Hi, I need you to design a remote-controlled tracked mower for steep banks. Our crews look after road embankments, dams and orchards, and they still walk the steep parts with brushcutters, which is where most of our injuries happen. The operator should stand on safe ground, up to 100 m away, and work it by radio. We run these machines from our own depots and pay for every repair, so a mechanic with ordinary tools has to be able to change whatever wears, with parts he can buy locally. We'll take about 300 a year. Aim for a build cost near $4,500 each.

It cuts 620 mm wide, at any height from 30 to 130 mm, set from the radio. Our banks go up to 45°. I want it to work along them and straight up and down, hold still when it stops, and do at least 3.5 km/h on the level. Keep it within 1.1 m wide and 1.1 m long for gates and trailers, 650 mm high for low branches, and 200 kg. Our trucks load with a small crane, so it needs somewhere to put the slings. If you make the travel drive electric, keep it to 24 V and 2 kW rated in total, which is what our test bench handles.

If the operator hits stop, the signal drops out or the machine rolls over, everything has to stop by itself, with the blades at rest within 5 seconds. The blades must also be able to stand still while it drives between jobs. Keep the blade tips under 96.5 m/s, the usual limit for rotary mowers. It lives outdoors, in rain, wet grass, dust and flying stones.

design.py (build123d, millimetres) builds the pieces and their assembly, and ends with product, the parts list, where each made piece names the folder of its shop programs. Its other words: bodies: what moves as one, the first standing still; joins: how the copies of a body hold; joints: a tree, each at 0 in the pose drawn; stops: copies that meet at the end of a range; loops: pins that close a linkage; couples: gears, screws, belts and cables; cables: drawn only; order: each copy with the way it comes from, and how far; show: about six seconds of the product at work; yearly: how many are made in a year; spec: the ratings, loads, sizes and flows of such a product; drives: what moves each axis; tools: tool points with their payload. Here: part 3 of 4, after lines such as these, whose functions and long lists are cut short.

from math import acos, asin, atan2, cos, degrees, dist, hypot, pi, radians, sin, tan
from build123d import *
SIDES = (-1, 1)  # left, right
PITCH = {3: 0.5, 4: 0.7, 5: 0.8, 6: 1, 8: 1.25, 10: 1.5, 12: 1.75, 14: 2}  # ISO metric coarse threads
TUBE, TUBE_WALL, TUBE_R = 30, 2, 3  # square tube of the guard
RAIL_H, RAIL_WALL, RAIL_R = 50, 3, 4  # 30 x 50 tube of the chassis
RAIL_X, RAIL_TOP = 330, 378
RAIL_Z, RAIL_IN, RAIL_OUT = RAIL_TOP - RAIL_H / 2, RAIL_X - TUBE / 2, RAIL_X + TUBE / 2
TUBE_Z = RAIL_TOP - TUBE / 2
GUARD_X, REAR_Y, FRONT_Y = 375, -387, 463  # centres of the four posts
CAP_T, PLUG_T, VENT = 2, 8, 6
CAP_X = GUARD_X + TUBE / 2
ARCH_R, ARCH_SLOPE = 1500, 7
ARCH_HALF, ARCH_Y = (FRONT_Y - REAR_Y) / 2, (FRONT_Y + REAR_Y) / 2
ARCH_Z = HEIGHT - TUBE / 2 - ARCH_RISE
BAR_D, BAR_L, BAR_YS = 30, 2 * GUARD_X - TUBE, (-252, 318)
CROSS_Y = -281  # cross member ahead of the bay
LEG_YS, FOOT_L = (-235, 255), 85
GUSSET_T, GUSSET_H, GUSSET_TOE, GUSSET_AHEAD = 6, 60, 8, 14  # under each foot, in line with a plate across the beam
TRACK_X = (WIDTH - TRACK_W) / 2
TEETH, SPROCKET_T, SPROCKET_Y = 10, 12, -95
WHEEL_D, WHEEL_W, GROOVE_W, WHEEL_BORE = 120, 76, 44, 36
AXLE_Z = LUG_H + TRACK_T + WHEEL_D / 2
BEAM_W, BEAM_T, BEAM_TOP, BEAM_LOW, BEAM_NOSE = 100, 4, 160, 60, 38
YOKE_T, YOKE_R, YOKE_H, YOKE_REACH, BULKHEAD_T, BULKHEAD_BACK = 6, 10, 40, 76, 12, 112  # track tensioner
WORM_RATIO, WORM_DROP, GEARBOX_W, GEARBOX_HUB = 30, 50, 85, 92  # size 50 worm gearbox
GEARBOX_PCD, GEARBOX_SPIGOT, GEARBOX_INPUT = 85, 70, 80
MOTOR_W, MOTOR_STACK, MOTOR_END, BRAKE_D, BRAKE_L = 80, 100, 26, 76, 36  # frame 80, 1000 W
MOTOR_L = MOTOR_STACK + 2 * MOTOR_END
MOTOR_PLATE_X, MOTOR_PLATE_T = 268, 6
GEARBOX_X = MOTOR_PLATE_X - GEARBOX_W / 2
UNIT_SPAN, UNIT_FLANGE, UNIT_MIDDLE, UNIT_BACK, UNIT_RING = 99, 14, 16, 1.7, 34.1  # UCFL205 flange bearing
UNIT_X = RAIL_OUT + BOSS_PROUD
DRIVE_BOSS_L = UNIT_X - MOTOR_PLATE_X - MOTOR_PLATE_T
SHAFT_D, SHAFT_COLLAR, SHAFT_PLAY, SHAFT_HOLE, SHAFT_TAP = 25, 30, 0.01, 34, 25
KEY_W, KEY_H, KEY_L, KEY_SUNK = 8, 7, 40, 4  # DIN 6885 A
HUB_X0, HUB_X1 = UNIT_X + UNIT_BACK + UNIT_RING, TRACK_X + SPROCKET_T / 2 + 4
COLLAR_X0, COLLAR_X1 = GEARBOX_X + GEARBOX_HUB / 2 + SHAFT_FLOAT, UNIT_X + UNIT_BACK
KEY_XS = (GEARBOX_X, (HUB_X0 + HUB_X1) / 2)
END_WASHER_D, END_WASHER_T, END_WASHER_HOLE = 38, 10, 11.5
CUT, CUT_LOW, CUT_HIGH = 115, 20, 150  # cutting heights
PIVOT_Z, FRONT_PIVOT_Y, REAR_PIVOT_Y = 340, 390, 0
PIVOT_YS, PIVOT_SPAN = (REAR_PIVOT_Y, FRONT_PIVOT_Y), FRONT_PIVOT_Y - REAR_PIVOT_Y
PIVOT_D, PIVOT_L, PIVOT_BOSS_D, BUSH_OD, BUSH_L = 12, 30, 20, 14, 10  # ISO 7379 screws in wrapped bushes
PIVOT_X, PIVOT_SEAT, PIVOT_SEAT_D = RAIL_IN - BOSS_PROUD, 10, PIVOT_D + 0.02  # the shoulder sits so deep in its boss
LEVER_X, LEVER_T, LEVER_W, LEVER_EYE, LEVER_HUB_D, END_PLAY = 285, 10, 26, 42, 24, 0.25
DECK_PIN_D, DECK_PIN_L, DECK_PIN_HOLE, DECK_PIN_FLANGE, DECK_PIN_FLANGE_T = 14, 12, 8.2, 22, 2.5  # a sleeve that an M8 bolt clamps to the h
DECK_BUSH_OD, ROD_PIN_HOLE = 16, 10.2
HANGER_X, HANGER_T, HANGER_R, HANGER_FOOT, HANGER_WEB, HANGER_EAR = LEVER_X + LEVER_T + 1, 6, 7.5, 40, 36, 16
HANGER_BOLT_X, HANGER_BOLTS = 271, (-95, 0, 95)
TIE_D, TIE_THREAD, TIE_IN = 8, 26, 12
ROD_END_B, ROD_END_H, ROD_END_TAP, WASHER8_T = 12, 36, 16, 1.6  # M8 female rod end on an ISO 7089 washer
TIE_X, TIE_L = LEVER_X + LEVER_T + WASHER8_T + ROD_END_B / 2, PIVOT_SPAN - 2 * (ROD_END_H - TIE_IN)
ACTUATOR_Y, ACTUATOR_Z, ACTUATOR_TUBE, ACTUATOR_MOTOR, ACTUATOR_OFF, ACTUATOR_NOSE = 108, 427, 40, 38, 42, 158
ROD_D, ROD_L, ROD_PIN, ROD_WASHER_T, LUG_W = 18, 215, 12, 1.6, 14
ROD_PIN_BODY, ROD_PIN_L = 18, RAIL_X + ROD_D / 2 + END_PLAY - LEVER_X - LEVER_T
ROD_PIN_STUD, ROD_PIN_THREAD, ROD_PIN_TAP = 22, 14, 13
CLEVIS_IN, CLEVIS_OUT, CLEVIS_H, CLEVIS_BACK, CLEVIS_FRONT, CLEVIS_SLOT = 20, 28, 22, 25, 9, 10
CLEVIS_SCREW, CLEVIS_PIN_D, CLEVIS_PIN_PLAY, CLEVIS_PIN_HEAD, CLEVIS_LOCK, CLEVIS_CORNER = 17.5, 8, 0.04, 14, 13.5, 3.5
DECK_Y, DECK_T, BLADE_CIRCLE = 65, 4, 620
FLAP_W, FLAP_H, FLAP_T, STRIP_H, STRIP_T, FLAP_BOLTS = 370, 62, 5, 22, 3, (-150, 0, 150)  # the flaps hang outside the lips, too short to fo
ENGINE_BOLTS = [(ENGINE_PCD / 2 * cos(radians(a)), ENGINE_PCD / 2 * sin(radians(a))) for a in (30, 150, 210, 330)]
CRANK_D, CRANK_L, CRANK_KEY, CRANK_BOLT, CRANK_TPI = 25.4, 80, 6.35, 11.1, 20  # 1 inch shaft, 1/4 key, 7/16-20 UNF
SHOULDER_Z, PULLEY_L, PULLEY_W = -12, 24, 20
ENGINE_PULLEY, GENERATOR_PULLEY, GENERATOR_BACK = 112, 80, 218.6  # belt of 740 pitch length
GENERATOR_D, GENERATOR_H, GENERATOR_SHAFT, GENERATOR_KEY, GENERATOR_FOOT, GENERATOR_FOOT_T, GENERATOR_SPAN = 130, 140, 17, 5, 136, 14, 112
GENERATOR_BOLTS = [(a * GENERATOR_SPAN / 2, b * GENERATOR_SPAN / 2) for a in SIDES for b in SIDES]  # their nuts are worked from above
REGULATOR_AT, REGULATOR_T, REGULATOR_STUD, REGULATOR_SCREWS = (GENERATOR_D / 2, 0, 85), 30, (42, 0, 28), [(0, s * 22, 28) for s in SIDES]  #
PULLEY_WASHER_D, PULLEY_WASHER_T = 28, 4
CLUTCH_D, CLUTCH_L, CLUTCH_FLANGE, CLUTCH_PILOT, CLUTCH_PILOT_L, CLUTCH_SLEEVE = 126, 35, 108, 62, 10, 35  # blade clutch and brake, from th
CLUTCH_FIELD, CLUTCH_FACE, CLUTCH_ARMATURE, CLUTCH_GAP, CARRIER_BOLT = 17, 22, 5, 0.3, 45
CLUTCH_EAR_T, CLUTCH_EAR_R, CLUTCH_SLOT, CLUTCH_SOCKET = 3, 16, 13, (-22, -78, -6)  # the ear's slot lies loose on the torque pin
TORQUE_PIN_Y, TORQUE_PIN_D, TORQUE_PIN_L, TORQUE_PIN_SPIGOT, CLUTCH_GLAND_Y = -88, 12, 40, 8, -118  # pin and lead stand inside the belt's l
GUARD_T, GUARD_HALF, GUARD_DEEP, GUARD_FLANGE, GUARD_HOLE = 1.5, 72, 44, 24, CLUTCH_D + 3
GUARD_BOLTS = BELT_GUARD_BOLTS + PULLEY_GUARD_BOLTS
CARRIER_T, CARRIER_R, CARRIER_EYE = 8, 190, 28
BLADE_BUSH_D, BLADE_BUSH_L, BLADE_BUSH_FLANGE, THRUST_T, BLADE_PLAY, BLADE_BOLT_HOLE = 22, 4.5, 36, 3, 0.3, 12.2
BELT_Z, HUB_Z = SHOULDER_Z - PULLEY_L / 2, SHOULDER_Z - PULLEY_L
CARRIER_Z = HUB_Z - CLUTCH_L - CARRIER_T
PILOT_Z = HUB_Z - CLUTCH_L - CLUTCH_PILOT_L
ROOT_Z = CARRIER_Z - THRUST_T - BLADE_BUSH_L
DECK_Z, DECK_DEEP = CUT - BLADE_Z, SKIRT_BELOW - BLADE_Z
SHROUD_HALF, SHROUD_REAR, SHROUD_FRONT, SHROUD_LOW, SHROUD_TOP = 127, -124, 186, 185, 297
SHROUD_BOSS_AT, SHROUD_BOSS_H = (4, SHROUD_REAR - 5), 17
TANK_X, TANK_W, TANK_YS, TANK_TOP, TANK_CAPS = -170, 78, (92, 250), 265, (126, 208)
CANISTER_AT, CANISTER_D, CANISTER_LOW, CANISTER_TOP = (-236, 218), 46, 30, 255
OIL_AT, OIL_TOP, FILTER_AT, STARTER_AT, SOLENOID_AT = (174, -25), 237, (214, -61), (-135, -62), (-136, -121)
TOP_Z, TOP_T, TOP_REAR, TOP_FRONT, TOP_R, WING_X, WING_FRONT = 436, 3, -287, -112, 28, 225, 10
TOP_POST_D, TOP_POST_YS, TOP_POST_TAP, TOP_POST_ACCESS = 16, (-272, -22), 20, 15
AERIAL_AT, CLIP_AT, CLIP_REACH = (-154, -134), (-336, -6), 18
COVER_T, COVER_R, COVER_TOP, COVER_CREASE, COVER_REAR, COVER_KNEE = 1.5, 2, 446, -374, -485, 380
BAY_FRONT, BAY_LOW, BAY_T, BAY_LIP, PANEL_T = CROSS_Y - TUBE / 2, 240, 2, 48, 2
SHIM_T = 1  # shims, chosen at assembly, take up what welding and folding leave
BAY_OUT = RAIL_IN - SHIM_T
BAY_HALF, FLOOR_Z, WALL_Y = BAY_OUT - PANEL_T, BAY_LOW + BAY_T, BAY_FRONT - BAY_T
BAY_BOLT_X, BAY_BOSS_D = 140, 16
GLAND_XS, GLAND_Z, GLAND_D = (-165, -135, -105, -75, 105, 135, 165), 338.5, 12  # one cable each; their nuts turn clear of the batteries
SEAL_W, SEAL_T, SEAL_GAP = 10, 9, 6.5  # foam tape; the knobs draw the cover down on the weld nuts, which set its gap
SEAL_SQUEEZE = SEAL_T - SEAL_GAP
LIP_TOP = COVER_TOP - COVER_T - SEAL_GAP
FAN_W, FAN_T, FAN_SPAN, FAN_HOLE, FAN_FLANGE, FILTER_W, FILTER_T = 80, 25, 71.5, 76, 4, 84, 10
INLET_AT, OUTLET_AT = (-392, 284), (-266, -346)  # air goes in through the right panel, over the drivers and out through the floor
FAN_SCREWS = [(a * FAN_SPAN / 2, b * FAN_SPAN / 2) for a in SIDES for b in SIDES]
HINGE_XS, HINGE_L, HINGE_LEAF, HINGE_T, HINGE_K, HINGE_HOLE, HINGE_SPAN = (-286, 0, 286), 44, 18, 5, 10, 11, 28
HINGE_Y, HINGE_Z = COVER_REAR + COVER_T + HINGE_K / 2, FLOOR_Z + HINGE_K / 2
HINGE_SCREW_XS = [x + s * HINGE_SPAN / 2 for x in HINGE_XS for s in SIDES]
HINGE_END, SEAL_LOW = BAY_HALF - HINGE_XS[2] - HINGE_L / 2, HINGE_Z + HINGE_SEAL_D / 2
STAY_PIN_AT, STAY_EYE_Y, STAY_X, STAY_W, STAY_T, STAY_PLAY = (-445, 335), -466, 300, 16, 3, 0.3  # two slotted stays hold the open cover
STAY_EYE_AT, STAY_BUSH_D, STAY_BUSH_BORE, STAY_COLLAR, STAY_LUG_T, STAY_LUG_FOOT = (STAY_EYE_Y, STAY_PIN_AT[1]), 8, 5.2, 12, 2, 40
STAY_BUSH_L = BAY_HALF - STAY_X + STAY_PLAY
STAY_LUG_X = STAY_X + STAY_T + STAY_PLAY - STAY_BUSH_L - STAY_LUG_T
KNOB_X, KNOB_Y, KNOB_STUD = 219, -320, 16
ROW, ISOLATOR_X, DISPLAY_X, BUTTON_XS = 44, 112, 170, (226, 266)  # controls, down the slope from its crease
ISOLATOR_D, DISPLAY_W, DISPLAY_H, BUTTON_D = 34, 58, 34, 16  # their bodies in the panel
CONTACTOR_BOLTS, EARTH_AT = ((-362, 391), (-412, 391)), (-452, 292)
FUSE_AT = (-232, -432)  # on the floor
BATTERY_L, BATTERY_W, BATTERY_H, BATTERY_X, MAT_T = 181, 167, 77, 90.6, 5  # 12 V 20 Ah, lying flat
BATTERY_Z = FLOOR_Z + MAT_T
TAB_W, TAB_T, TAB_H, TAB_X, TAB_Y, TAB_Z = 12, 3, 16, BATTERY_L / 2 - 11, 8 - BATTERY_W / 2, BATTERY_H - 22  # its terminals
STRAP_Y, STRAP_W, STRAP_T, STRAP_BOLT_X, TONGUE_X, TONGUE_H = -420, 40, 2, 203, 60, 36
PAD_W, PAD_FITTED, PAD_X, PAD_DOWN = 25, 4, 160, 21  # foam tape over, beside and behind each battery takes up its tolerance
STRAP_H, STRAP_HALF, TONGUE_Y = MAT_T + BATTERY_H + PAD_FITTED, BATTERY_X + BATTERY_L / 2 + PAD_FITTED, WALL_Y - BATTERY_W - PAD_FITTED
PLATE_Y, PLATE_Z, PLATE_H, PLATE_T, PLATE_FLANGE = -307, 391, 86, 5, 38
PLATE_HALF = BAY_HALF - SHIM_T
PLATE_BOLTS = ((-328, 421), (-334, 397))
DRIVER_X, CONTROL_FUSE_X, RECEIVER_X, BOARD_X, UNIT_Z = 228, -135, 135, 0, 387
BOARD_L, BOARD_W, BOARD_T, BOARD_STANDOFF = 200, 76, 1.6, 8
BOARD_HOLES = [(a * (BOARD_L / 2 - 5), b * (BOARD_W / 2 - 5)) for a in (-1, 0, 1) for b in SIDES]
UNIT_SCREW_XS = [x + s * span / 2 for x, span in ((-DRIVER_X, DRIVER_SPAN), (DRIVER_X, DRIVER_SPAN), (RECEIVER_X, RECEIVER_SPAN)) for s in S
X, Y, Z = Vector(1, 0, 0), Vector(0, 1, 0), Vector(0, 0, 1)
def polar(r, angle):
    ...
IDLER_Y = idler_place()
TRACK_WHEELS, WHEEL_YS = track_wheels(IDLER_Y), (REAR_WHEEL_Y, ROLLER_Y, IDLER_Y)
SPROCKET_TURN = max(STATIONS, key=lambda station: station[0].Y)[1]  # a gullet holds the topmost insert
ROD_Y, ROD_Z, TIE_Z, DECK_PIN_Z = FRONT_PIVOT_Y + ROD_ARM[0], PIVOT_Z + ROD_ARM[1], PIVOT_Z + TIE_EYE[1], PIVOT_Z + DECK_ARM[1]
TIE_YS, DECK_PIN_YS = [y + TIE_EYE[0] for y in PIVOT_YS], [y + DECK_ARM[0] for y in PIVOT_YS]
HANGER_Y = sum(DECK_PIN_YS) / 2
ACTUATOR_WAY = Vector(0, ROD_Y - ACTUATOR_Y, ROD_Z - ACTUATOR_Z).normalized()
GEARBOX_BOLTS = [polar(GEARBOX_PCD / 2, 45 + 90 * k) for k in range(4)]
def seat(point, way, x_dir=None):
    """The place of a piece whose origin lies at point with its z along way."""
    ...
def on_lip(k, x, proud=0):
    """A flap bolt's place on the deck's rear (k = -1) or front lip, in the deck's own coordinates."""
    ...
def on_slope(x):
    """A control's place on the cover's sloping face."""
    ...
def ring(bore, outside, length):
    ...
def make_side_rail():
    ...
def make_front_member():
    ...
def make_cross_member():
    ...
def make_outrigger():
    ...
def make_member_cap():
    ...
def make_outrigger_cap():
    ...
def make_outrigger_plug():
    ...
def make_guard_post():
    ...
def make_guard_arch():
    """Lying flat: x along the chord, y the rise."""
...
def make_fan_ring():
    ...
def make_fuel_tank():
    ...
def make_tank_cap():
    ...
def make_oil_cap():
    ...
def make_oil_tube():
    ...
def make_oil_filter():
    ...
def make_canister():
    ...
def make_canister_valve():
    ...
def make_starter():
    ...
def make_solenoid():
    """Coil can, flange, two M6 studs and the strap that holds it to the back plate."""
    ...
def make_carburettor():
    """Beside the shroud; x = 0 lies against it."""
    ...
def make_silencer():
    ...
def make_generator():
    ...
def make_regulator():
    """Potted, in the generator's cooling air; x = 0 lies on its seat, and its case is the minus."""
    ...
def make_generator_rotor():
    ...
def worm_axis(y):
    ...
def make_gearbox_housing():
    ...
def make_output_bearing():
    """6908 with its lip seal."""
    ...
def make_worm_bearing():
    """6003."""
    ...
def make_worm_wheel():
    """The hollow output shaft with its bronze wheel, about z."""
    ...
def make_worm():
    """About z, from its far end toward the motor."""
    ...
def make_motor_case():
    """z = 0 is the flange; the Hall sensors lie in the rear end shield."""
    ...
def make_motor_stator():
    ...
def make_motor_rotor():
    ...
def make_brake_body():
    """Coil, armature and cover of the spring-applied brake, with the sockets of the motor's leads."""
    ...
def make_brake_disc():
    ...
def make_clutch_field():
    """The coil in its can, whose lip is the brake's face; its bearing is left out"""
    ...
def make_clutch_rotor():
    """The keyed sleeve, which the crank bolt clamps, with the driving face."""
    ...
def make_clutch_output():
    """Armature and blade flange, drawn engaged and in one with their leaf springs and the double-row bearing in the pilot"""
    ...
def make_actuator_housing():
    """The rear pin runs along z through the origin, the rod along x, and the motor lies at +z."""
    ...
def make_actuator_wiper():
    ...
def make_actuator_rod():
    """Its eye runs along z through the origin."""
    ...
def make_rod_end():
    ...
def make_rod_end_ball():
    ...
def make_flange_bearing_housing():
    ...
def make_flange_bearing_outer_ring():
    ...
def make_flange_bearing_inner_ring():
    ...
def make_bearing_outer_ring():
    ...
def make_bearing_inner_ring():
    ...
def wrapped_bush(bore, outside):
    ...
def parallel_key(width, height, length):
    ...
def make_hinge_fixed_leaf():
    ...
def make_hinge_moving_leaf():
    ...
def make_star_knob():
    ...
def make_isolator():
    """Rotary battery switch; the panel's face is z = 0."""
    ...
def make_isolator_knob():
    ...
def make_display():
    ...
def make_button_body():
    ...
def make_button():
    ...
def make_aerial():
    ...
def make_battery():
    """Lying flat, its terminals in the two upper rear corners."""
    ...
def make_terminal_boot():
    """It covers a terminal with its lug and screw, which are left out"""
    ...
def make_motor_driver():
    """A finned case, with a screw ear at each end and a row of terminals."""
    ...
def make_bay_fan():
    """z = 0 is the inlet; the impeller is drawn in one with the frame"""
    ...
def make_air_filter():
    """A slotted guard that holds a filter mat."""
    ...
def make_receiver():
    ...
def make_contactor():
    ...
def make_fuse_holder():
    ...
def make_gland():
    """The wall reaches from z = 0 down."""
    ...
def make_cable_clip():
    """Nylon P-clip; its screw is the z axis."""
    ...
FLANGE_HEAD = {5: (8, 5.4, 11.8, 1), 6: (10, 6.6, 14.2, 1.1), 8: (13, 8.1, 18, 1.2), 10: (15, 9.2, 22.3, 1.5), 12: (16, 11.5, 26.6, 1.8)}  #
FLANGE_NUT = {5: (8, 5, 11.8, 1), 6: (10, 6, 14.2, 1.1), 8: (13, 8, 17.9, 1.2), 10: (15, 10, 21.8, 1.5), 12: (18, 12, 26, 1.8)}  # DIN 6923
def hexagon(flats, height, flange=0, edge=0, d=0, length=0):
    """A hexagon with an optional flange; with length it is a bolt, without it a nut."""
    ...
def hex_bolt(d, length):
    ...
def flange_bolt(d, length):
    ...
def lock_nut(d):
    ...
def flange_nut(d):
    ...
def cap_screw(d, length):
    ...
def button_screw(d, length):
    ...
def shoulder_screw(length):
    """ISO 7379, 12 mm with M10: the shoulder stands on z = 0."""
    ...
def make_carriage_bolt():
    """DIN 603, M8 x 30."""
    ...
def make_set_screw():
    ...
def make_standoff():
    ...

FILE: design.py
# ======================================================================== places
def across(s, x, y, z):
    """On side s, x from the middle, with z pointing outboard."""
    return seat((s * x, y, z), X * s)


def inward(s, x, y, z):
    return seat((s * x, y, z), X * -s)


def upright(s, x, t, y=0, z=0):
    """A plate t thick that is drawn in side view, with its inner face x from the middle on side s."""
    return seat((x if s > 0 else -x - t, y, z), X)


def outboard(s, x, y, z):
    """Upright, with the piece's x pointing outboard."""
    return seat((s * x, y, z), Z, X * s)


def drive_axis(s, x):
    """On a sprocket's axis, the keyway turned as the sprocket stands."""
    return seat((s * x, SPROCKET_Y, RAIL_Z), X * s, (0, *polar(1, SPROCKET_TURN)))


def key_seat(floor):
    """In a keyway on the +x side of a shaft that lies along z."""
    return seat((floor, 0, 0), X, Z)


def gearbox(s):
    return Pos(s * GEARBOX_X, SPROCKET_Y, RAIL_Z)


def actuator(s, along=0):
    return seat(Vector(s * RAIL_X, ACTUATOR_Y, ACTUATOR_Z) + ACTUATOR_WAY * along, X * -s, ACTUATOR_WAY)


def on_deck(x, y, z, way=Z):
    return seat((x, DECK_Y + y, DECK_Z + z), way)


def on_plate(x, z=UNIT_Z, proud=0):
    return seat((x, PLATE_Y - PLATE_T - proud, z), -Y)


def stay_pins(s):
    """The bearing faces of one side's lug and panel, z toward the stay."""
    return [across(s, STAY_LUG_X + STAY_LUG_T, *STAY_EYE_AT), inward(s, BAY_HALF, *STAY_PIN_AT)]


def battery(s):
    return Pos(s * BATTERY_X, WALL_Y - BATTERY_W / 2, BATTERY_Z)


def pads(s):
    """On the strap's inside, over, beside and behind one battery."""
    top = FLOOR_Z + STRAP_H
    return [seat((s * PAD_X, STRAP_Y, top), -Z), seat((s * STRAP_HALF, STRAP_Y, top - PAD_DOWN), X * -s, Z), seat((s * TONGUE_X, TONGUE_Y, top - PAD_DOWN), Y, Z)]


def bar_height(y):
    return ARCH_Z + (ARCH_HALF - abs(y - ARCH_Y)) * tan(radians(ARCH_SLOPE))


DECK, CARBURETTOR = on_deck(0, 0, 0), on_deck(-SHROUD_HALF, 45, 205)
REGULATOR = on_deck(0, -GENERATOR_BACK, 0) * Pos(REGULATOR_AT)
CLUTCH, CLUTCH_GLAND = on_deck(0, 0, HUB_Z), on_deck(CLUTCH_SOCKET[0], CLUTCH_GLAND_Y, 0)
MAIN_FUSE, CONTROL_FUSE = seat((*FUSE_AT, FLOOR_Z), Z, Y), on_plate(CONTROL_FUSE_X) * Rot(Z=90)
INLET, OUTLET = across(1, BAY_OUT, *INLET_AT), seat((*OUTLET_AT, BAY_LOW), -Z)
CONTACTOR = inward(-1, BAY_HALF, sum(y for y, _ in CONTACTOR_BOLTS) / 2, CONTACTOR_BOLTS[0][1])
AXLES = [(s, y) for s in SIDES for y in WHEEL_YS]
PIVOTS = [(s, k) for s in SIDES for k in (0, 1)]  # rear and front lever of each side
ROD_OUT = hypot(ROD_Y - ACTUATOR_Y, ROD_Z - ACTUATOR_Z)

if __name__ == "__main__":
    def copies(piece, places):
        return [place * piece for place in places]

    assembly = Compound(children=[
        *copies(make_side_rail(), [Pos(s * RAIL_X, 0, RAIL_Z) for s in SIDES]),  # Side rail
        Pos(0, FRONT_Y, RAIL_Z) * make_front_member(),  # Front member-1
        Pos(0, CROSS_Y, TUBE_Z) * make_cross_member(),  # Cross member-1
        *copies(make_bay_boss(), [seat((s * BAY_BOLT_X, BAY_FRONT, TUBE_Z), Y) for s in SIDES]),  # Bay boss
        *copies(make_member_cap(), [across(s, CAP_X, FRONT_Y, RAIL_Z) for s in SIDES]),  # Member cap
        *copies(make_outrigger(), [outboard(s, RAIL_IN + PLUG_T, REAR_Y, TUBE_Z) for s in SIDES]),  # Outrigger
        *copies(make_outrigger_cap(), [across(s, CAP_X, REAR_Y, TUBE_Z) for s in SIDES]),  # Outrigger cap
        *copies(make_outrigger_plug(), [across(s, RAIL_IN, REAR_Y, TUBE_Z) for s in SIDES]),  # Outrigger plug
        *copies(make_guard_post(), [seat((s * GUARD_X, y, RAIL_TOP), Z, way) for s in SIDES for y, way in ((REAR_Y, Y), (FRONT_Y, -Y))]),  # Guard post
        *copies(make_guard_arch(), [seat((s * GUARD_X, ARCH_Y, ARCH_Z), X) for s in SIDES]),  # Guard arch
        *copies(make_cross_bar(), [Pos(0, y, bar_height(y)) for y in BAR_YS]),  # Cross bar
        *copies(make_line_eye(), [outboard(s, CAP_X + CAP_T, y, z) for s in SIDES for y, z in ((REAR_Y, TUBE_Z), (FRONT_Y, RAIL_Z))]),  # Line eye
        *copies(make_leg(), [Pos(s * RAIL_X, y, BEAM_TOP + TUBE) for s in SIDES for y in LEG_YS]),  # Leg
        *copies(make_foot(), [outboard(s, RAIL_IN, y, BEAM_TOP + TUBE / 2) for s in SIDES for y in LEG_YS]),  # Foot
        *copies(make_track_beam(), [Pos(s * TRACK_X, 0, 0) for s in SIDES]),  # Track beam
        *copies(make_bulkhead(), [seat((s * TRACK_X, IDLER_Y - BULKHEAD_BACK + BULKHEAD_T, AXLE_Z), -Y) for s in SIDES]),  # Bulkhead
        *copies(make_diaphragm(), [seat((s * TRACK_X, LEG_YS[0] + GUSSET_AHEAD + GUSSET_T / 2, AXLE_Z), -Y) for s in SIDES]),  # Diaphragm
        *copies(make_gusset(), [seat((s * (TRACK_X - BEAM_W / 2), y + GUSSET_AHEAD, BEAM_TOP), Y * -s, X * s) for s in SIDES for y in LEG_YS]),  # Gusset
        *copies(make_pivot_boss(), [across(s, PIVOT_X, PIVOT_YS[k], PIVOT_Z) for s, k in PIVOTS]),  # Pivot boss
        *copies(make_drive_boss(), [across(s, UNIT_X - DRIVE_BOSS_L, SPROCKET_Y + k * UNIT_SPAN / 2, RAIL_Z) for s in SIDES for k in SIDES]),  # Drive boss
        *copies(make_motor_plate(), [across(s, MOTOR_PLATE_X, SPROCKET_Y, RAIL_Z) for s in SIDES]),  # Motor plate
        *copies(make_actuator_post(), [Pos(s * RAIL_X, ACTUATOR_Y - CLEVIS_SCREW, RAIL_TOP) for s in SIDES]),  # Actuator post

        *copies(make_track(), [seat((s * TRACK_X, 0, 0), X) for s in SIDES]),  # Track
        *copies(make_wheel(), [across(s, TRACK_X, y, AXLE_Z) for s, y in AXLES]),  # Wheel
        *copies(make_bearing_outer_ring(), [seat((s * TRACK_X + k * WHEEL_W / 2, y, AXLE_Z), X * -k) for s, y in AXLES for k in SIDES]),  # Wheel bearing outer ring
        *copies(make_bearing_inner_ring(), [seat((s * TRACK_X + k * WHEEL_W / 2, y, AXLE_Z), X * -k) for s, y in AXLES for k in SIDES]),  # Wheel bearing inner ring
        *copies(make_axle_sleeve(), [seat((s * TRACK_X, y, AXLE_Z), X * k) for s, y in AXLES if y != IDLER_Y for k in SIDES]),  # Axle sleeve
        *copies(make_idler_sleeve(), [seat((s * TRACK_X, IDLER_Y, AXLE_Z), X * k) for s in SIDES for k in SIDES]),  # Idler sleeve
        *copies(hex_bolt(12, 130), [across(s, TRACK_X + BEAM_W / 2, y, AXLE_Z) for s, y in AXLES]),  # Axle bolt
        *copies(flange_nut(12), [inward(s, TRACK_X - BEAM_W / 2, y, AXLE_Z) for s, y in AXLES]),  # Axle nut
        *copies(make_tension_yoke(), [Pos(s * TRACK_X, IDLER_Y, AXLE_Z) for s in SIDES]),  # Tension yoke
        *copies(hex_bolt(12, 65), [seat((s * TRACK_X, IDLER_Y - YOKE_REACH - 65, AXLE_Z), -Y) for s in SIDES]),  # Tension screw
        *copies(hexagon(18, 10.8, d=12), [seat((s * TRACK_X, IDLER_Y - BULKHEAD_BACK, AXLE_Z), -Y) for s in SIDES]),  # Tension nut

        *copies(make_gearbox_housing(), [gearbox(s) for s in SIDES]),  # Gearbox housing
        *copies(make_output_bearing(), [gearbox(s) * seat((k * 25, 0, 0), X * k) for s in SIDES for k in SIDES]),  # Output bearing
        *copies(make_worm_bearing(), [gearbox(s) * worm_axis(y) for s in SIDES for y in (44, -50)]),  # Worm bearing
        *copies(make_worm_wheel(), [drive_axis(s, GEARBOX_X) for s in SIDES]),  # Worm wheel
        *copies(make_worm(), [gearbox(s) * worm_axis(0) for s in SIDES]),  # Worm
        *copies(make_motor_case(), [gearbox(s) * worm_axis(-GEARBOX_INPUT) for s in SIDES]),  # Motor case
        *copies(make_motor_stator(), [gearbox(s) * worm_axis(-GEARBOX_INPUT - MOTOR_END) for s in SIDES]),  # Motor stator
        *copies(make_motor_rotor(), [gearbox(s) * worm_axis(-GEARBOX_INPUT) for s in SIDES]),  # Motor rotor
        *copies(make_brake_body(), [gearbox(s) * worm_axis(-GEARBOX_INPUT - MOTOR_L) for s in SIDES]),  # Brake body
        *copies(make_brake_disc(), [gearbox(s) * worm_axis(-GEARBOX_INPUT - MOTOR_L) for s in SIDES]),  # Brake disc
        *copies(cap_screw(8, 16), [across(s, MOTOR_PLATE_X + MOTOR_PLATE_T, SPROCKET_Y + y, RAIL_Z + z) for s in SIDES for y, z in GEARBOX_BOLTS]),  # Gearbox screw
        *copies(make_drive_shaft(), [drive_axis(s, 0) for s in SIDES]),  # Drive shaft
        *copies(parallel_key(KEY_W, KEY_H, KEY_L), [drive_axis(s, x) * key_seat(SHAFT_D / 2 - KEY_SUNK) for s in SIDES for x in KEY_XS]),  # Shaft key
        *copies(make_flange_bearing_housing(), [seat((s * UNIT_X, SPROCKET_Y, RAIL_Z), X * s, Y * s) for s in SIDES]),  # Flange bearing housing
        *copies(make_flange_bearing_outer_ring(), [drive_axis(s, UNIT_X + UNIT_MIDDLE) for s in SIDES]),  # Flange bearing outer ring
        *copies(make_flange_bearing_inner_ring(), [drive_axis(s, COLLAR_X1) for s in SIDES]),  # Flange bearing inner ring
        *copies(hex_bolt(14, 35), [across(s, UNIT_X + UNIT_FLANGE, SPROCKET_Y + k * UNIT_SPAN / 2, RAIL_Z) for s in SIDES for k in SIDES]),  # Bearing bolt
        *copies(make_sprocket_hub(), [drive_axis(s, HUB_X0) for s in SIDES]),  # Sprocket hub
        *copies(make_sprocket(), [drive_axis(s, TRACK_X - SPROCKET_T / 2) for s in SIDES]),  # Sprocket
        *copies(make_end_washer(), [drive_axis(s, HUB_X1) for s in SIDES] + [on_deck(0, 0, PILOT_Z, -Z)]),  # End washer
        *copies(flange_bolt(10, 30), [across(s, HUB_X1 + END_WASHER_T, SPROCKET_Y, RAIL_Z) for s in SIDES]),  # Shaft bolt

        *copies(make_rear_lever(), [upright(s, LEVER_X, LEVER_T, REAR_PIVOT_Y, PIVOT_Z) for s in SIDES]),  # Rear lever
        *copies(make_front_lever(), [upright(s, LEVER_X, LEVER_T, FRONT_PIVOT_Y, PIVOT_Z) for s in SIDES]),  # Front lever
        *copies(make_lever_hub(), [inward(s, PIVOT_X - END_PLAY, PIVOT_YS[k], PIVOT_Z) for s, k in PIVOTS]),  # Lever hub
        *copies(wrapped_bush(PIVOT_D, BUSH_OD), [place for s, k in PIVOTS for place in (inward(s, PIVOT_X - END_PLAY, PIVOT_YS[k], PIVOT_Z), across(s, PIVOT_X - PIVOT_L + END_PLAY, PIVOT_YS[k], PIVOT_Z))]),  # Bush
        *copies(wrapped_bush(DECK_PIN_D, DECK_BUSH_OD), [across(s, LEVER_X, DECK_PIN_YS[k], DECK_PIN_Z) for s, k in PIVOTS]),  # Deck bush
        *copies(shoulder_screw(PIVOT_L + PIVOT_SEAT), [inward(s, PIVOT_X + PIVOT_SEAT, PIVOT_YS[k], PIVOT_Z) for s, k in PIVOTS]),  # Pivot screw
        *copies(make_deck_pin(), [inward(s, HANGER_X, DECK_PIN_YS[k], DECK_PIN_Z) for s, k in PIVOTS]),  # Deck pin
        *copies(flange_bolt(8, 30), [inward(s, HANGER_X - DECK_PIN_L - DECK_PIN_FLANGE_T, DECK_PIN_YS[k], DECK_PIN_Z) for s, k in PIVOTS]),  # Deck pin bolt
        *copies(flange_nut(8), [across(s, HANGER_X + HANGER_T, DECK_PIN_YS[k], DECK_PIN_Z) for s, k in PIVOTS]),  # Deck pin nut
        *copies(make_hanger(), [outboard(s, HANGER_X, HANGER_Y, DECK_Z) for s in SIDES]),  # Hanger
        *copies(make_tie_rod(), [seat((s * TIE_X, TIE_YS[0] + ROD_END_H - TIE_IN, TIE_Z), Y) for s in SIDES]),  # Tie rod
        *copies(make_rod_end(), [seat((s * TIE_X, TIE_YS[k], TIE_Z), Y * SIDES[k], Z) for s, k in PIVOTS]),  # Rod end
        *copies(make_rod_end_ball(), [seat((s * TIE_X, TIE_YS[k], TIE_Z), Y, Z) for s, k in PIVOTS]),  # Rod end ball
        *copies(hexagon(13, 4, d=8), [seat((s * TIE_X, TIE_YS[k] - SIDES[k] * ROD_END_H, TIE_Z), Y * -SIDES[k], Z) for s, k in PIVOTS]),  # Jam nut
        *copies(ring(8.4, 16, WASHER8_T), [across(s, LEVER_X + LEVER_T, TIE_YS[k], TIE_Z) for s, k in PIVOTS]),  # Tie washer
        *copies(hex_bolt(8, 25), [across(s, TIE_X + ROD_END_B / 2, TIE_YS[k], TIE_Z) for s, k in PIVOTS]),  # Tie bolt
        *copies(make_actuator_housing(), [actuator(s) for s in SIDES]),  # Actuator housing
        *copies(make_actuator_wiper(), [actuator(s, ACTUATOR_NOSE - 10) * seat((0, 0, 0), X) for s in SIDES]),  # Actuator wiper
        *copies(make_actuator_rod(), [actuator(s, ROD_OUT) for s in SIDES]),  # Actuator rod
        *copies(make_rod_pin(), [across(s, LEVER_X + LEVER_T, ROD_Y, ROD_Z) for s in SIDES]),  # Rod pin
        *copies(ring(6.4, 18, ROD_WASHER_T), [across(s, RAIL_X + ROD_D / 2 + END_PLAY, ROD_Y, ROD_Z) for s in SIDES]),  # Rod washer
        *copies(cap_screw(6, 12), [across(s, RAIL_X + ROD_D / 2 + END_PLAY + ROD_WASHER_T, ROD_Y, ROD_Z) for s in SIDES]),  # Rod screw
        *copies(flange_nut(10), [inward(s, LEVER_X, ROD_Y, ROD_Z) for s in SIDES]),  # Rod nut
        *copies(make_clevis(), [seat((s * RAIL_X, ACTUATOR_Y, ACTUATOR_Z), Z * s, X * s) for s in SIDES]),  # Clevis
        *copies(cap_screw(8, 35), [Pos(s * RAIL_X, ACTUATOR_Y - CLEVIS_SCREW, ACTUATOR_Z + CLEVIS_H / 2) for s in SIDES]),  # Clevis screw
        *copies(make_clevis_pin(), [across(s, RAIL_X + CLEVIS_OUT, ACTUATOR_Y, ACTUATOR_Z) for s in SIDES]),  # Clevis pin
        *copies(make_set_screw(), [seat((s * (RAIL_X - CLEVIS_LOCK), ACTUATOR_Y - CLEVIS_PIN_D / 2 + CLEVIS_PIN_PLAY - 16, ACTUATOR_Z), -Y) for s in SIDES]),  # Pin lock screw

        DECK * make_deck_top(),  # Deck top-1
        *copies(make_skirt(), [outboard(s, 0, DECK_Y, DECK_Z - DECK_T) for s in SIDES]),  # Skirt
        *copies(flange_bolt(8, 20), [seat((s * HANGER_BOLT_X, HANGER_Y + y, DECK_Z - DECK_T), -Z) for s in SIDES for y in HANGER_BOLTS]),  # Hanger bolt
        *copies(flange_nut(8), [Pos(s * HANGER_BOLT_X, HANGER_Y + y, DECK_Z + HANGER_T) for s in SIDES for y in HANGER_BOLTS]),  # Hanger nut
        *copies(make_flap(), [DECK * on_lip(k, 0) for k in SIDES]),  # Flap
        *copies(make_flap_strip(), [DECK * on_lip(k, 0, FLAP_T) for k in SIDES]),  # Flap strip
        *copies(flange_bolt(6, 20), [DECK * on_lip(k, x, FLAP_T + STRIP_T) for k in SIDES for x in FLAP_BOLTS]),  # Flap bolt
        *copies(lock_nut(6), [DECK * on_lip(k, x, -DECK_T) * Rot(X=180) for k in SIDES for x in FLAP_BOLTS]),  # Flap nut
        on_deck(0, 0, -DECK_T) * make_belt_guard(),  # Belt guard-1
        on_deck(0, 0, -DECK_T) * make_pulley_guard(),  # Pulley guard-1
        *copies(flange_bolt(6, 12), [on_deck(x, y, -DECK_T - GUARD_T, -Z) for x, y in GUARD_BOLTS]),  # Guard bolt
        *copies(hexagon(11, 5, d=6), [on_deck(x, y, 0) for x, y in GUARD_BOLTS]),  # Guard nut
        DECK * make_engine_block(),  # Engine block-1
        DECK * make_crankshaft(),  # Crankshaft-1
        DECK * make_engine_shroud(),  # Engine shroud-1
        on_deck(*SHROUD_BOSS_AT, SHROUD_LOW + SHROUD_BOSS_H) * make_shroud_screw(),  # Shroud screw-1
        DECK * make_fan_guard(),  # Fan guard-1
        DECK * make_fan_ring(),  # Fan ring-1
        DECK * make_fuel_tank(),  # Fuel tank-1
        *copies(make_tank_cap(), [on_deck(TANK_X, y, TANK_TOP + 3) for y in TANK_CAPS]),  # Tank cap
        on_deck(*CANISTER_AT, 0) * make_canister(),  # Vapour canister-1
        on_deck(*CANISTER_AT, CANISTER_TOP - 8) * make_canister_valve(),  # Canister valve-1
        on_deck(*OIL_AT, 0) * make_oil_tube(),  # Oil tube-1
        on_deck(*OIL_AT, OIL_TOP) * make_oil_cap(),  # Oil cap-1
        on_deck(*FILTER_AT, 0) * make_oil_filter(),  # Oil filter-1
        on_deck(*STARTER_AT, 0) * make_starter(),  # Starter-1
        on_deck(*SOLENOID_AT, SHROUD_LOW - 5) * make_solenoid(),  # Starter solenoid-1
        CARBURETTOR * make_carburettor(),  # Carburettor-1
        DECK * make_silencer(),  # Silencer-1
        *copies(flange_bolt(10, 20), [on_deck(x, y, -DECK_T, -Z) for x, y in ENGINE_BOLTS]),  # Engine bolt
        on_deck(0, -GENERATOR_BACK, 0) * make_generator(),  # Generator-1
        on_deck(0, -GENERATOR_BACK, 0) * make_generator_rotor(),  # Generator rotor-1
        REGULATOR * make_regulator(),  # Regulator-1
        *copies(make_carriage_bolt(), [on_deck(x, y - GENERATOR_BACK, -DECK_T, -Z) for x, y in GENERATOR_BOLTS]),  # Generator bolt
        *copies(flange_nut(8), [on_deck(x, y - GENERATOR_BACK, GENERATOR_FOOT_T) for x, y in GENERATOR_BOLTS]),  # Generator nut
        on_deck(0, -GENERATOR_BACK, BELT_Z) * key_seat(GENERATOR_SHAFT / 2 - 3) * parallel_key(GENERATOR_KEY, GENERATOR_KEY, 20),  # Generator key-1
        on_deck(0, -GENERATOR_BACK, BELT_Z) * make_generator_pulley(),  # Generator pulley-1
        on_deck(0, -GENERATOR_BACK, HUB_Z, -Z) * make_pulley_washer(),  # Pulley washer-1
        on_deck(0, -GENERATOR_BACK, HUB_Z - PULLEY_WASHER_T, -Z) * hex_bolt(6, 20),  # Pulley bolt-1
        on_deck(0, 0, (SHOULDER_Z - CRANK_L) / 2) * key_seat(CRANK_D / 2 - 3.6) * parallel_key(CRANK_KEY, CRANK_KEY, 57),  # Crank key-1
        on_deck(0, 0, BELT_Z) * make_engine_pulley(),  # Engine pulley-1
        on_deck(0, 0, BELT_Z) * make_v_belt(),  # V-belt-1
        on_deck(0, TORQUE_PIN_Y, -DECK_T) * make_torque_pin(),  # Torque pin-1
        CLUTCH * make_clutch_field(),  # Clutch field-1
        CLUTCH * make_clutch_rotor(),  # Clutch rotor-1
        CLUTCH * make_clutch_output(),  # Clutch output-1
        on_deck(0, 0, CARRIER_Z) * make_blade_carrier(),  # Blade carrier-1
        *copies(flange_bolt(10, 20), [on_deck(0, k * CARRIER_BOLT, CARRIER_Z, -Z) for k in SIDES]),  # Carrier bolt
        on_deck(0, 0, PILOT_Z - END_WASHER_T, -Z) * hexagon(15.9, 7.1, d=CRANK_BOLT, length=38.1),  # Crank bolt-1
        *copies(make_blade(), [outboard(s, CARRIER_R, DECK_Y, CUT) for s in SIDES]),  # Blade
        *copies(make_blade_bush(), [on_deck(s * CARRIER_R, 0, ROOT_Z) for s in SIDES]),  # Blade bush
        *copies(ring(23, 39, THRUST_T), [on_deck(s * CARRIER_R, 0, CARRIER_Z, -Z) for s in SIDES]),  # Thrust washer
        *copies(hex_bolt(12, 35), [on_deck(s * CARRIER_R, 0, ROOT_Z - THRUST_T, -Z) for s in SIDES]),  # Blade bolt
        *copies(flange_nut(12), [on_deck(s * CARRIER_R, 0, CARRIER_Z + CARRIER_T) for s in SIDES]),  # Blade nut

        Pos(0, 0, TOP_Z - TOP_T) * make_top_plate(),  # Top plate-1
        *copies(make_plate_post(), [Pos(s * RAIL_X, y, RAIL_TOP) for s in SIDES for y in TOP_POST_YS]),  # Plate post
        *copies(cap_screw(8, 16), [seat((s * RAIL_X, y, RAIL_TOP - RAIL_WALL), -Z) for s in SIDES for y in TOP_POST_YS]),  # Plate post screw
        Pos(*AERIAL_AT, TOP_Z) * make_aerial(),  # Aerial-1
        seat((*AERIAL_AT, TOP_Z - TOP_T), -Z) * hexagon(14, 3, d=10),  # Aerial nut-1
        seat((*CLIP_AT, TOP_Z - TOP_T), -Z) * make_cable_clip(),  # Cable clip-1
        Pos(*CLIP_AT, TOP_Z) * button_screw(5, 12),  # Clip screw-1
        seat((*CLIP_AT, TOP_Z - TOP_T - 2.4), -Z) * flange_nut(5),  # Clip nut-1
        Location() * make_bay_tray(),  # Bay tray-1
        upright(-1, BAY_HALF, PANEL_T) * make_left_panel(),  # Left panel-1
        upright(1, BAY_HALF, PANEL_T) * make_right_panel(),  # Right panel-1
        *copies(hexagon(14, SEAL_GAP, d=8), [Pos(s * KNOB_X, KNOB_Y, LIP_TOP) for s in SIDES]),  # Weld nut
        *copies(make_gland(), [seat((x, BAY_FRONT, GLAND_Z), Y) for x in GLAND_XS] + [CLUTCH_GLAND]),  # Gland
        *copies(hexagon(18, 5, d=GLAND_D), [seat((x, WALL_Y, GLAND_Z), -Y) for x in GLAND_XS] + [CLUTCH_GLAND * seat((0, 0, -DECK_T), -Z)]),  # Gland nut
        *copies(make_motor_seal(), [seat((s * GEARBOX_X, BAY_FRONT + SEAL_W - SEAL_SQUEEZE, RAIL_Z - WORM_DROP), -Y) for s in SIDES]),  # Motor seal
        *copies(hinge_seal(HINGE_XS[2] - HINGE_L), [Pos(x / 2, HINGE_Y, HINGE_Z) for x in HINGE_XS[::2]]),  # Hinge seal
        *copies(hinge_seal(HINGE_END), [Pos(s * (BAY_HALF - HINGE_END / 2), HINGE_Y, HINGE_Z) for s in SIDES]),  # Corner seal
        inward(1, BAY_HALF, *INLET_AT) * make_bay_fan(),  # Bay fan-1
        *copies(make_air_filter(), [INLET, OUTLET]),  # Air filter
        *copies(button_screw(4, 16), [place * Pos(u, v, FAN_FLANGE) for place in (INLET, OUTLET) for u, v in FAN_SCREWS]),  # Filter screw
        *copies(hexagon(7, 3.2, d=4), [place * seat((u, v, -under), -Z) for place, under in ((INLET, PANEL_T + FAN_FLANGE), (OUTLET, BAY_T)) for u, v in FAN_SCREWS]),  # Filter nut
        *copies(flange_bolt(8, 20), [seat((s * BAY_BOLT_X, WALL_Y, TUBE_Z), -Y) for s in SIDES]),  # Bay bolt
        *copies(flange_bolt(8, 16), [inward(s, BAY_HALF, REAR_Y, TUBE_Z) for s in SIDES]),  # Panel bolt
        *copies(ring(8, 14, SHIM_T), [across(s, BAY_OUT, REAR_Y, TUBE_Z) for s in SIDES]),  # Panel shim
        Location() * make_electronics_plate(),  # Electronics plate-1
        *copies(cap_screw(6, 16), [across(s, BAY_OUT, y, z) for s in SIDES for y, z in PLATE_BOLTS]),  # Side screw
        *copies(ring(6, 12, SHIM_T), [across(s, PLATE_HALF, y, z) for s in SIDES for y, z in PLATE_BOLTS]),  # Plate shim
        *copies(cap_screw(6, 12), [across(-1, BAY_OUT, y, z) for y, z in CONTACTOR_BOLTS]),  # Contactor screw
        *copies(flange_nut(6), [inward(s, PLATE_HALF - PLATE_T, y, z) for s in SIDES for y, z in PLATE_BOLTS] + [inward(-1, BAY_HALF - 3, y, z) for y, z in CONTACTOR_BOLTS]),  # Side nut
        *copies(make_motor_driver(), [on_plate(s * DRIVER_X) for s in SIDES]),  # Motor driver
        on_plate(RECEIVER_X) * make_receiver(),  # Receiver-1
        *copies(button_screw(4, 8), [on_plate(x, proud=3) for x in UNIT_SCREW_XS]),  # Unit screw
        *copies(make_standoff(), [on_plate(BOARD_X + u, UNIT_Z + v) for u, v in BOARD_HOLES]),  # Standoff
        on_plate(BOARD_X, proud=BOARD_STANDOFF) * make_control_board(),  # Control board-1
        *copies(button_screw(3, 6), [on_plate(BOARD_X + u, UNIT_Z + v, BOARD_STANDOFF + BOARD_T) for u, v in BOARD_HOLES]),  # Board screw
        CONTACTOR * make_contactor(),  # Contactor-1
        MAIN_FUSE * make_fuse_holder(),  # Fuse holder-1
        CONTROL_FUSE * make_fuse_holder(),  # Control fuse holder-1
        *copies(button_screw(5, 12), [MAIN_FUSE * seat((0, 0, -BAY_T), -Z), CONTROL_FUSE * seat((0, 0, -PLATE_T), -Z)]),  # Fuse screw
        inward(-1, BAY_HALF, *EARTH_AT) * flange_bolt(8, 20),  # Earth stud-1
        across(-1, BAY_OUT, *EARTH_AT) * flange_nut(8),  # Earth nut-1
        Pos(0, WALL_Y - BATTERY_W / 2 + 2, FLOOR_Z) * make_battery_mat(),  # Battery mat-1
        *copies(make_battery(), [battery(s) for s in SIDES]),  # Battery
        *copies(make_terminal_boot(), [battery(s) * Pos(k * TAB_X, TAB_Y, TAB_Z) for s in SIDES for k in SIDES]),  # Terminal boot
        Pos(0, STRAP_Y, FLOOR_Z) * make_battery_strap(),  # Battery strap-1
        *copies(make_battery_pad(), [place for s in SIDES for place in pads(s)]),  # Battery pad
        *copies(flange_bolt(6, 16), [seat((s * STRAP_BOLT_X, STRAP_Y, BAY_LOW), -Z) for s in SIDES]),  # Strap bolt
        *copies(flange_nut(6), [Pos(s * STRAP_BOLT_X, STRAP_Y, FLOOR_Z + STRAP_T) for s in SIDES]),  # Strap nut
        Location() * make_cover(),  # Cover-1
        Location() * make_cover_seal(),  # Cover seal-1
        *copies(make_stay_lug(), [upright(s, STAY_LUG_X, STAY_LUG_T, *STAY_EYE_AT) for s in SIDES]),  # Stay lug
        *copies(make_stay(), [upright(s, STAY_X, STAY_T, *STAY_EYE_AT) for s in SIDES]),  # Stay
        *copies(make_stay_bush(), [place for s in SIDES for place in stay_pins(s)]),  # Stay bush
        *copies(button_screw(5, 20), [place * seat((0, 0, -t), -Z) for s in SIDES for place, t in zip(stay_pins(s), (STAY_LUG_T, PANEL_T))]),  # Stay screw
        *copies(flange_nut(5), [place * Pos(0, 0, STAY_BUSH_L) for s in SIDES for place in stay_pins(s)]),  # Stay nut
        *copies(make_hinge_fixed_leaf(), [Pos(x, HINGE_Y, HINGE_Z) for x in HINGE_XS]),  # Hinge fixed leaf
        *copies(make_hinge_moving_leaf(), [seat((x, HINGE_Y, HINGE_Z), Y) for x in HINGE_XS]),  # Hinge moving leaf
        *copies(button_screw(5, 8), [seat((x, COVER_REAR, HINGE_Z + HINGE_HOLE), -Y) for x in HINGE_SCREW_XS] + [seat((x, HINGE_Y + HINGE_HOLE, BAY_LOW), -Z) for x in HINGE_SCREW_XS]),  # Hinge screw
        *copies(make_star_knob(), [Pos(s * KNOB_X, KNOB_Y, COVER_TOP) for s in SIDES]),  # Star knob
        on_slope(ISOLATOR_X) * make_isolator(),  # Isolator-1
        on_slope(ISOLATOR_X) * make_isolator_knob(),  # Isolator knob-1
        on_slope(ISOLATOR_X) * seat((0, 0, -COVER_T), -Z) * hexagon(41, 6, d=ISOLATOR_D),  # Isolator nut-1
        on_slope(DISPLAY_X) * make_display(),  # Display-1
        on_slope(BUTTON_XS[0]) * make_button_body(),  # Stop button body-1
        on_slope(BUTTON_XS[0]) * make_button(),  # Stop button-1
        on_slope(BUTTON_XS[1]) * make_button_body(),  # Button body-1
        on_slope(BUTTON_XS[1]) * make_button(),  # Button-1
        *copies(hexagon(18, 3, d=BUTTON_D), [on_slope(x) * seat((0, 0, -COVER_T), -Z) for x in BUTTON_XS]),  # Button nut
    ])


# ======================================================================== the product's data
GREEN, BLACK, STEEL = "#17e31b paint", "black paint", "mild steel S235"
SIDE_NAMES = {1: "left", 2: "right"}
ENGINE = "petrol engine 452 cc, vertical shaft 25.4 x 80, 9 kW, governed at 2900 rpm, automatic choke, electric start 24 V, 24 V fuel valve that shuts without current, 2 L tank and silencer"
GENERATOR = "fan-cooled permanent-magnet generator 28 V 1500 W, shaft 17, with its rectifier and 55 A regulator built on"
GEARMOTOR = "worm gearbox size 50, 30:1, with brushless motor 24 V 1000 W 3000 rpm, Hall sensors, thermistor and 4 N m spring brake"
BLADE_CLUTCH = "electromagnetic blade clutch with spring-applied brake, 24 V 36 W, clutch 50 N m, brake 7 N m, bore 25.4, sealed bearings"

ACTUATOR = "electric linear actuator 24 V, 1500 N, 6 mm/s, stroke 70, with adjustable end switches and position potentiometer"  # set to the 69 that the cutting heights take
WHEEL_BEARING = "sealed deep-groove ball bearing 6203-2RS, 17 x 40 x 12, creep-proof"  # two O-rings in its outer ring grip the nylon; drawn plain
FLANGE_BEARING = "oval flanged bearing unit UCFL205, shaft 25, bolts 99 apart"
ROD_END = "female rod end M8, right-hand, bore 8, 10 kN"
HINGE = "stainless butt hinge 44 x 36 x 5, leaves tapped M5"
ISOLATOR = "rotary battery isolator switch 48 V 200 A, panel hole 34"
BUTTON = "panel push button 16 mm, flush, momentary, normally open, 3 A, IP65"
STOP_BUTTON = "panel push button 16 mm, flush, latching, normally closed, 3 A, IP65"
HINGE_SEAL = "self-adhesive EPDM sponge P-profile, bulb 16, cut from the roll"
SEAL = "self-adhesive soft EPDM foam tape 10 x 9, cut from the roll"
GLAND = "nylon cable gland M12 x 1.5 with lock nut, for 3.5 to 7"  # its seal closes on the cable; drawn open
AERIAL = "puck aerial 2.4 GHz, stud M10"


def each(name, *numbers):
    return [f"{name}-{k}" for k in numbers]


def every(name, count):
    return each(name, *range(1, count + 1))


def made(finish, *names, material=STEEL, **more):
    return {name: {"folder": name.lower().replace(" ", "_"), "material": material, "finish": finish, **more} for name in names}


def bought(name, material, finish, grams, threads=(), **more):
    return {"bought": name, "material": material, "finish": finish, "grams": grams, **({"threads": list(threads)} if threads else {}), **more}


def thread(d, start, end, male=False, pitch=None):
    start, end = [[0, 0, p] if isinstance(p, (int, float)) else list(p) for p in (start, end)]
    return {"male": male, "d": d, "pitch": pitch or PITCH[d], "from": start, "to": end}


def bought_flange_bolt(d, length, kind="hex"):
    grams = round(0.00785 * (pi / 4 * d * d * length + 0.85 * FLANGE_HEAD[d][0] ** 2 * FLANGE_HEAD[d][1]), 1)
    return bought(f"{kind} flange bolt M{d} x {length}, class 8.8, zinc plated, DIN 6921", "steel, class 8.8", "zinc steel", grams, [thread(d, -2 * PITCH[d], -length, True)])


def bought_flange_nut(d):
    grams = {5: 2.1, 6: 3.8, 8: 7.9, 10: 13, 12: 22.3}[d]
    return bought(f"serrated flange nut M{d}, class 8, zinc plated, DIN 6923", "steel, class 8", "zinc steel", grams, [thread(d, 0, FLANGE_NUT[d][1])])


def bought_shoulder_screw(length):
    return bought(f"shoulder screw 12 x {length}, M10, ISO 7379, 12.9, with locking patch", "alloy steel 12.9", "blackened steel", round(22.5 + 0.89 * length), [thread(10, -3, -16, True)])


# Plain bolts and screws in tapped holes go in with medium thread-locking compound
PIECES = {
    **made(GREEN, "Side rail", "Front member", "Cross member", "Member cap", "Outrigger", "Outrigger cap", "Outrigger plug", "Guard post", "Guard arch", "Cross bar", "Line eye", "Leg", "Foot", "Track beam", "Gusset", "Diaphragm"),
    **made(GREEN, "Bulkhead", threads=[thread(12, 0, BULKHEAD_T)]),
    **made(GREEN, "Pivot boss", "Bay boss", "Drive boss", "Motor plate", "Actuator post", "Hanger", "Plate post", "Top plate"),
    **made(GREEN, "Cover", "Stay lug", material="steel DC01"),
    **made(BLACK, "Rear lever", "Front lever", "Lever hub", "Deck top", "Skirt", "Torque pin", "Sprocket hub", "Left panel", "Right panel"),
    **made(BLACK, "Bay tray", "Belt guard", "Pulley guard", "Battery strap", material="steel DC01"),
    **made(BLACK, "Sprocket", "Blade carrier", material="structural steel S355"),
    **made("zinc steel", "Tension yoke", "End washer", "Pulley washer", material="structural steel S355"),
    **made("zinc steel", "Flap strip", "Stay"),
    **made("zinc steel", "Axle sleeve", "Idler sleeve", material="free-cutting steel 11SMnPb30"),
    **made("stainless steel", "Deck pin", "Stay bush", material="stainless steel 304"),
    **made("#b3a246 zinc steel", "Clevis"),
    **made("#b3a246 zinc steel", "Clevis pin", material="steel C45"),
    **made("#b3a246 zinc steel", "Rod pin", material="steel C45", threads=[thread(10, -ROD_PIN_STUD, ROD_PIN_THREAD - ROD_PIN_STUD, True), thread(6, ROD_PIN_L, ROD_PIN_L - ROD_PIN_TAP)]),
    **made("#b3a246 zinc steel", "Tie rod", threads=[thread(8, 0, TIE_THREAD, True), thread(8, TIE_L, TIE_L - TIE_THREAD, True)]),
    **made("zinc steel", "Drive shaft", material="steel C45"),
    **made("aluminium", "Engine pulley", "Generator pulley", material="aluminium 6061-T6"),
    **made("aluminium", "Electronics plate", material="aluminium 5052-H32"),
    **made("blackened steel", "Blade", "Blade bush", material="alloy steel 42CrMo4"),
    **made("#d9d4bd plastic", "Wheel", material="PA6-GF30"),
    **made("black rubber", "Flap", material="rubber NR"),
    **made("black rubber", "Battery mat", material="rubber EPDM"),
    **made("green", "Control board", material="FR4"),

    "Track": bought("rubber track 130 x 60 x 34, steel cords and inserts", "rubber", "black rubber", 10500),
    "Wheel bearing outer ring": bought(WHEEL_BEARING, "bearing steel 100Cr6 with rubber seals", "bright steel", 44),
    "Wheel bearing inner ring": bought(WHEEL_BEARING, "bearing steel 100Cr6", "bright steel", 21),
    "Gearbox housing": bought(GEARMOTOR, "aluminium", "dark grey paint", 1500, [thread(8, (s * GEARBOX_W / 2, y, z), (s * (GEARBOX_W / 2 - 14), y, z)) for s in SIDES for y, z in GEARBOX_BOLTS]),
    "Output bearing": bought(GEARMOTOR, "bearing steel", "bright steel", 130),
    "Worm bearing": bought(GEARMOTOR, "bearing steel", "bright steel", 40),
    "Worm wheel": bought(GEARMOTOR, "bronze on cast iron", "bronze", 1250),
    "Worm": bought(GEARMOTOR, "case-hardened steel", "bright steel", 330),
    "Motor case": bought(GEARMOTOR, "aluminium", "black paint", 860),
    "Motor stator": bought(GEARMOTOR, "electrical steel and copper", "copper", 1750),
    "Motor rotor": bought(GEARMOTOR, "steel and magnets", "bright steel", 990),
    "Brake body": bought(GEARMOTOR, "steel", "black paint", 600),
    "Brake disc": bought(GEARMOTOR, "steel with linings", "dark grey paint", 55),
    "Flange bearing housing": bought(FLANGE_BEARING, "cast iron", "black paint", 430),
    "Flange bearing outer ring": bought(FLANGE_BEARING, "bearing steel 100Cr6 with rubber seals", "bright steel", 105),
    "Flange bearing inner ring": bought(FLANGE_BEARING, "bearing steel 100Cr6", "bright steel", 86),
    "Actuator housing": bought(ACTUATOR, "aluminium", "aluminium", 850),
    "Actuator wiper": bought(ACTUATOR, "PA6", "black plastic", 15),
    "Actuator rod": bought(ACTUATOR, "steel", "#c0a262 zinc steel", 260),
    "Rod end": bought(ROD_END, "zinc steel", "zinc steel", 32.7, [thread(8, -ROD_END_H, ROD_END_TAP - ROD_END_H)]),
    "Rod end ball": bought(ROD_END, "bearing steel", "chrome", 10.3),
    **{name: bought(f"wrapped composite bush {size}", "mild steel strip with sintered bronze and PTFE lining", "tin-plated steel", grams)  # sold 0.05 over their seats; drawn as pressed in
       for name, size, grams in (("Bush", "12 x 14 x 10", 3.06), ("Deck bush", "14 x 16 x 10", 3.53))},
    "Engine block": bought(ENGINE, "aluminium", "#4a4b4d paint", 15000, [thread(10, (x, y, 0), (x, y, 16)) for x, y in ENGINE_BOLTS]),
    "Crankshaft": bought(ENGINE, "forged steel, iron flywheel", "#1c1c1c paint", 10500, [thread(CRANK_BOLT, -CRANK_L, 32 - CRANK_L, pitch=25.4 / CRANK_TPI)]),
    "Engine shroud": bought(ENGINE, "PA6-GF30", "#2a2a2b plastic", 900),
    "Shroud screw": bought(ENGINE, "steel", "zinc steel", 1.3),
    "Fan guard": bought(ENGINE, "PA6-GF30", "#2a2a2b plastic", 80),
    "Fan ring": bought(ENGINE, "PA6", "#f0301c plastic", 40),
    "Fuel tank": bought(ENGINE, "HDPE", "#2a2a2b plastic", 400),
    "Tank cap": bought(ENGINE, "PA6", "black plastic", 20),
    "Vapour canister": bought(ENGINE, "PA6", "black plastic", 200),
    "Canister valve": bought(ENGINE, "brass", "brass", 25),
    "Oil tube": bought(ENGINE, "PA6-GF30", "black plastic", 80),
    "Oil cap": bought(ENGINE, "PA6", "#eeb00e plastic", 25),
    "Oil filter": bought(ENGINE, "steel", "black paint", 200),
    "Starter": bought(ENGINE, "steel", "dark grey paint", 1700),
    "Starter solenoid": bought(ENGINE, "steel", "zinc steel", 180),
    "Carburettor": bought(ENGINE, "aluminium", "#55565a paint", 450),
    "Silencer": bought(ENGINE, "steel", "black paint", 2100),
    "Generator": bought(GENERATOR, "aluminium and copper", "black paint", 3400),
    "Regulator": bought(GENERATOR, "aluminium", "black anodised aluminium", 420),
    "Generator bolt": bought("carriage bolt M8 x 30, DIN 603, class 4.6, zinc plated", "steel, class 4.6", "zinc steel", 17.5, [thread(8, -8, -30, True)]),
    "Generator rotor": bought(GENERATOR, "steel and magnets", "bright steel", 1600, [thread(6, HUB_Z + 1, HUB_Z + 21)]),
    "Clutch field": bought(BLADE_CLUTCH, "steel and copper", "zinc steel", 1350),
    "Clutch rotor": bought(BLADE_CLUTCH, "steel", "zinc steel", 550),
    "Clutch output": bought(BLADE_CLUTCH, "steel", "zinc steel", 1050, [thread(10, (0, s * CARRIER_BOLT, -CLUTCH_L), (0, s * CARRIER_BOLT, -CLUTCH_FACE)) for s in SIDES]),
    "V-belt": bought("cogged V-belt AX28, 13 x 8, inside length 710", "rubber", "black rubber", 78, flexible=True),
    "Battery": bought("sealed AGM starter battery 12 V 20 Ah for constant-voltage charging, 181 x 77 x 167", "lead in ABS", "black plastic", 6200),
    "Terminal boot": bought("insulating boot for a battery terminal, cable 6", "rubber", "black rubber", 4),
    "Cover seal": bought(SEAL, "foam", "black foam", 16),
    "Motor seal": bought(SEAL, "foam", "black foam", 4),
    "Hinge seal": bought(HINGE_SEAL, "foam", "black foam", 5),
    "Corner seal": bought(HINGE_SEAL, "foam", "black foam", 0.1),
    "Bay fan": bought("splash-proof axial fan 80 x 25, 24 V, 64 m3/h, IP55", "PBT", "black plastic", 75),
    "Air filter": bought("fan filter guard for 80 x 80, with mat, IP54", "ABS", "black plastic", 24),
    "Battery pad": bought("self-adhesive EPDM foam tape 25 x 6, cut from the roll", "foam", "black foam", 0.7),
    "Motor driver": bought("brushless motor driver 24 V, 60 A continuous, limits set to 60 A in the phases and 30 A from the supply, Hall inputs, cuts back on the motor's thermistor", "aluminium", "black anodised aluminium", 420),
    "Receiver": bought("radio receiver 2.4 GHz, 6 channels, 5 V, with failsafe and its own 24 V 3 A stop relay, supplied with a hand-held transmitter that has a latching stop button", "ABS", "black plastic", 35),
    "Aerial": bought(AERIAL, "ASA", "black plastic", 10, [thread(10, 0, -12, True, 1)]),
    "Aerial nut": bought(AERIAL, "brass", "nickel", 2, [thread(10, 0, 3, pitch=1)]),
    "Contactor": bought("sealed DC contactor 100 A, 150 A for 15 min, coil 24 V", "PBT", "black plastic", 180),
    "Fuse holder": bought("bolt-down fuse holder with 80 A 32 V fuse", "PBT", "black plastic", 45, [thread(5, 0, 12)]),
    "Control fuse holder": bought("bolt-down fuse holder with 15 A 32 V fuse", "PBT", "black plastic", 45, [thread(5, 0, 12)]),
    "Isolator": bought(ISOLATOR, "PA6-GF30", "black plastic", 90, [thread(ISOLATOR_D, 0, -12, True, 1.5)]),
    "Isolator knob": bought(ISOLATOR, "PA6", "#dc1420 plastic", 15),
    "Isolator nut": bought(ISOLATOR, "PA6-GF30", "black plastic", 5, [thread(ISOLATOR_D, 0, 6, pitch=1.5)]),
    "Display": bought("battery voltage display 8 to 60 V, snap-in, cut-out 58 x 34", "ABS", "black plastic", 25),
    **{f"{name} body": bought(kind, "stainless steel 304", "stainless steel", 13.7, [thread(BUTTON_D, 0, -15, True, 1)]) for name, kind in (("Button", BUTTON), ("Stop button", STOP_BUTTON))},
    "Stop button": bought(STOP_BUTTON, "stainless steel 304", "stainless steel", 2.3),
    "Button": bought(BUTTON, "stainless steel 304", "stainless steel", 2.3),
    "Button nut": bought("hexagon lock nut M16 x 1, 18 across flats, 3 high", "nickel brass", "nickel", 2.4, [thread(BUTTON_D, 0, 3, pitch=1)]),
    "Hinge fixed leaf": bought(HINGE, "stainless steel 304", "stainless steel", 42, [thread(5, (s * HINGE_SPAN / 2, HINGE_HOLE, -HINGE_K / 2), (s * HINGE_SPAN / 2, HINGE_HOLE, HINGE_T - HINGE_K / 2)) for s in SIDES]),
    "Hinge moving leaf": bought(HINGE, "stainless steel 304", "stainless steel", 28, [thread(5, (s * HINGE_SPAN / 2, -HINGE_HOLE, -HINGE_K / 2), (s * HINGE_SPAN / 2, -HINGE_HOLE, HINGE_T - HINGE_K / 2)) for s in SIDES]),
    "Star knob": bought("six-lobed star knob 40, steel stud M8x16", "PA6-GF30 on a zinc-plated steel stud", "black plastic", 29, [thread(8, 0, -KNOB_STUD, True)]),
    "Gland": bought(GLAND, "PA6", "black plastic", 3.5, [thread(GLAND_D, 0, -8, True, 1.5)]),
    "Gland nut": bought(GLAND, "PA6", "black plastic", 1, [thread(GLAND_D, 0, 5, pitch=1.5)]),
    "Cable clip": bought("nylon cable clip for 6 mm, M5", "PA6", "black plastic", 1),
    "Standoff": bought("male-female hexagon standoff M3 x 8 + 6, 5.5 across flats, brass", "brass", "brass", 1.8, [thread(3, -0.75, -6, True), thread(3, BOARD_STANDOFF, BOARD_STANDOFF - 6)]),
    "Shaft key": bought("parallel key DIN6885 A 8 x 7 x 40, steel C45", "steel C45", "bright steel", 16.8),
    "Generator key": bought("parallel key DIN6885 A 5 x 5 x 20, steel C45", "steel C45", "bright steel", 3.71),
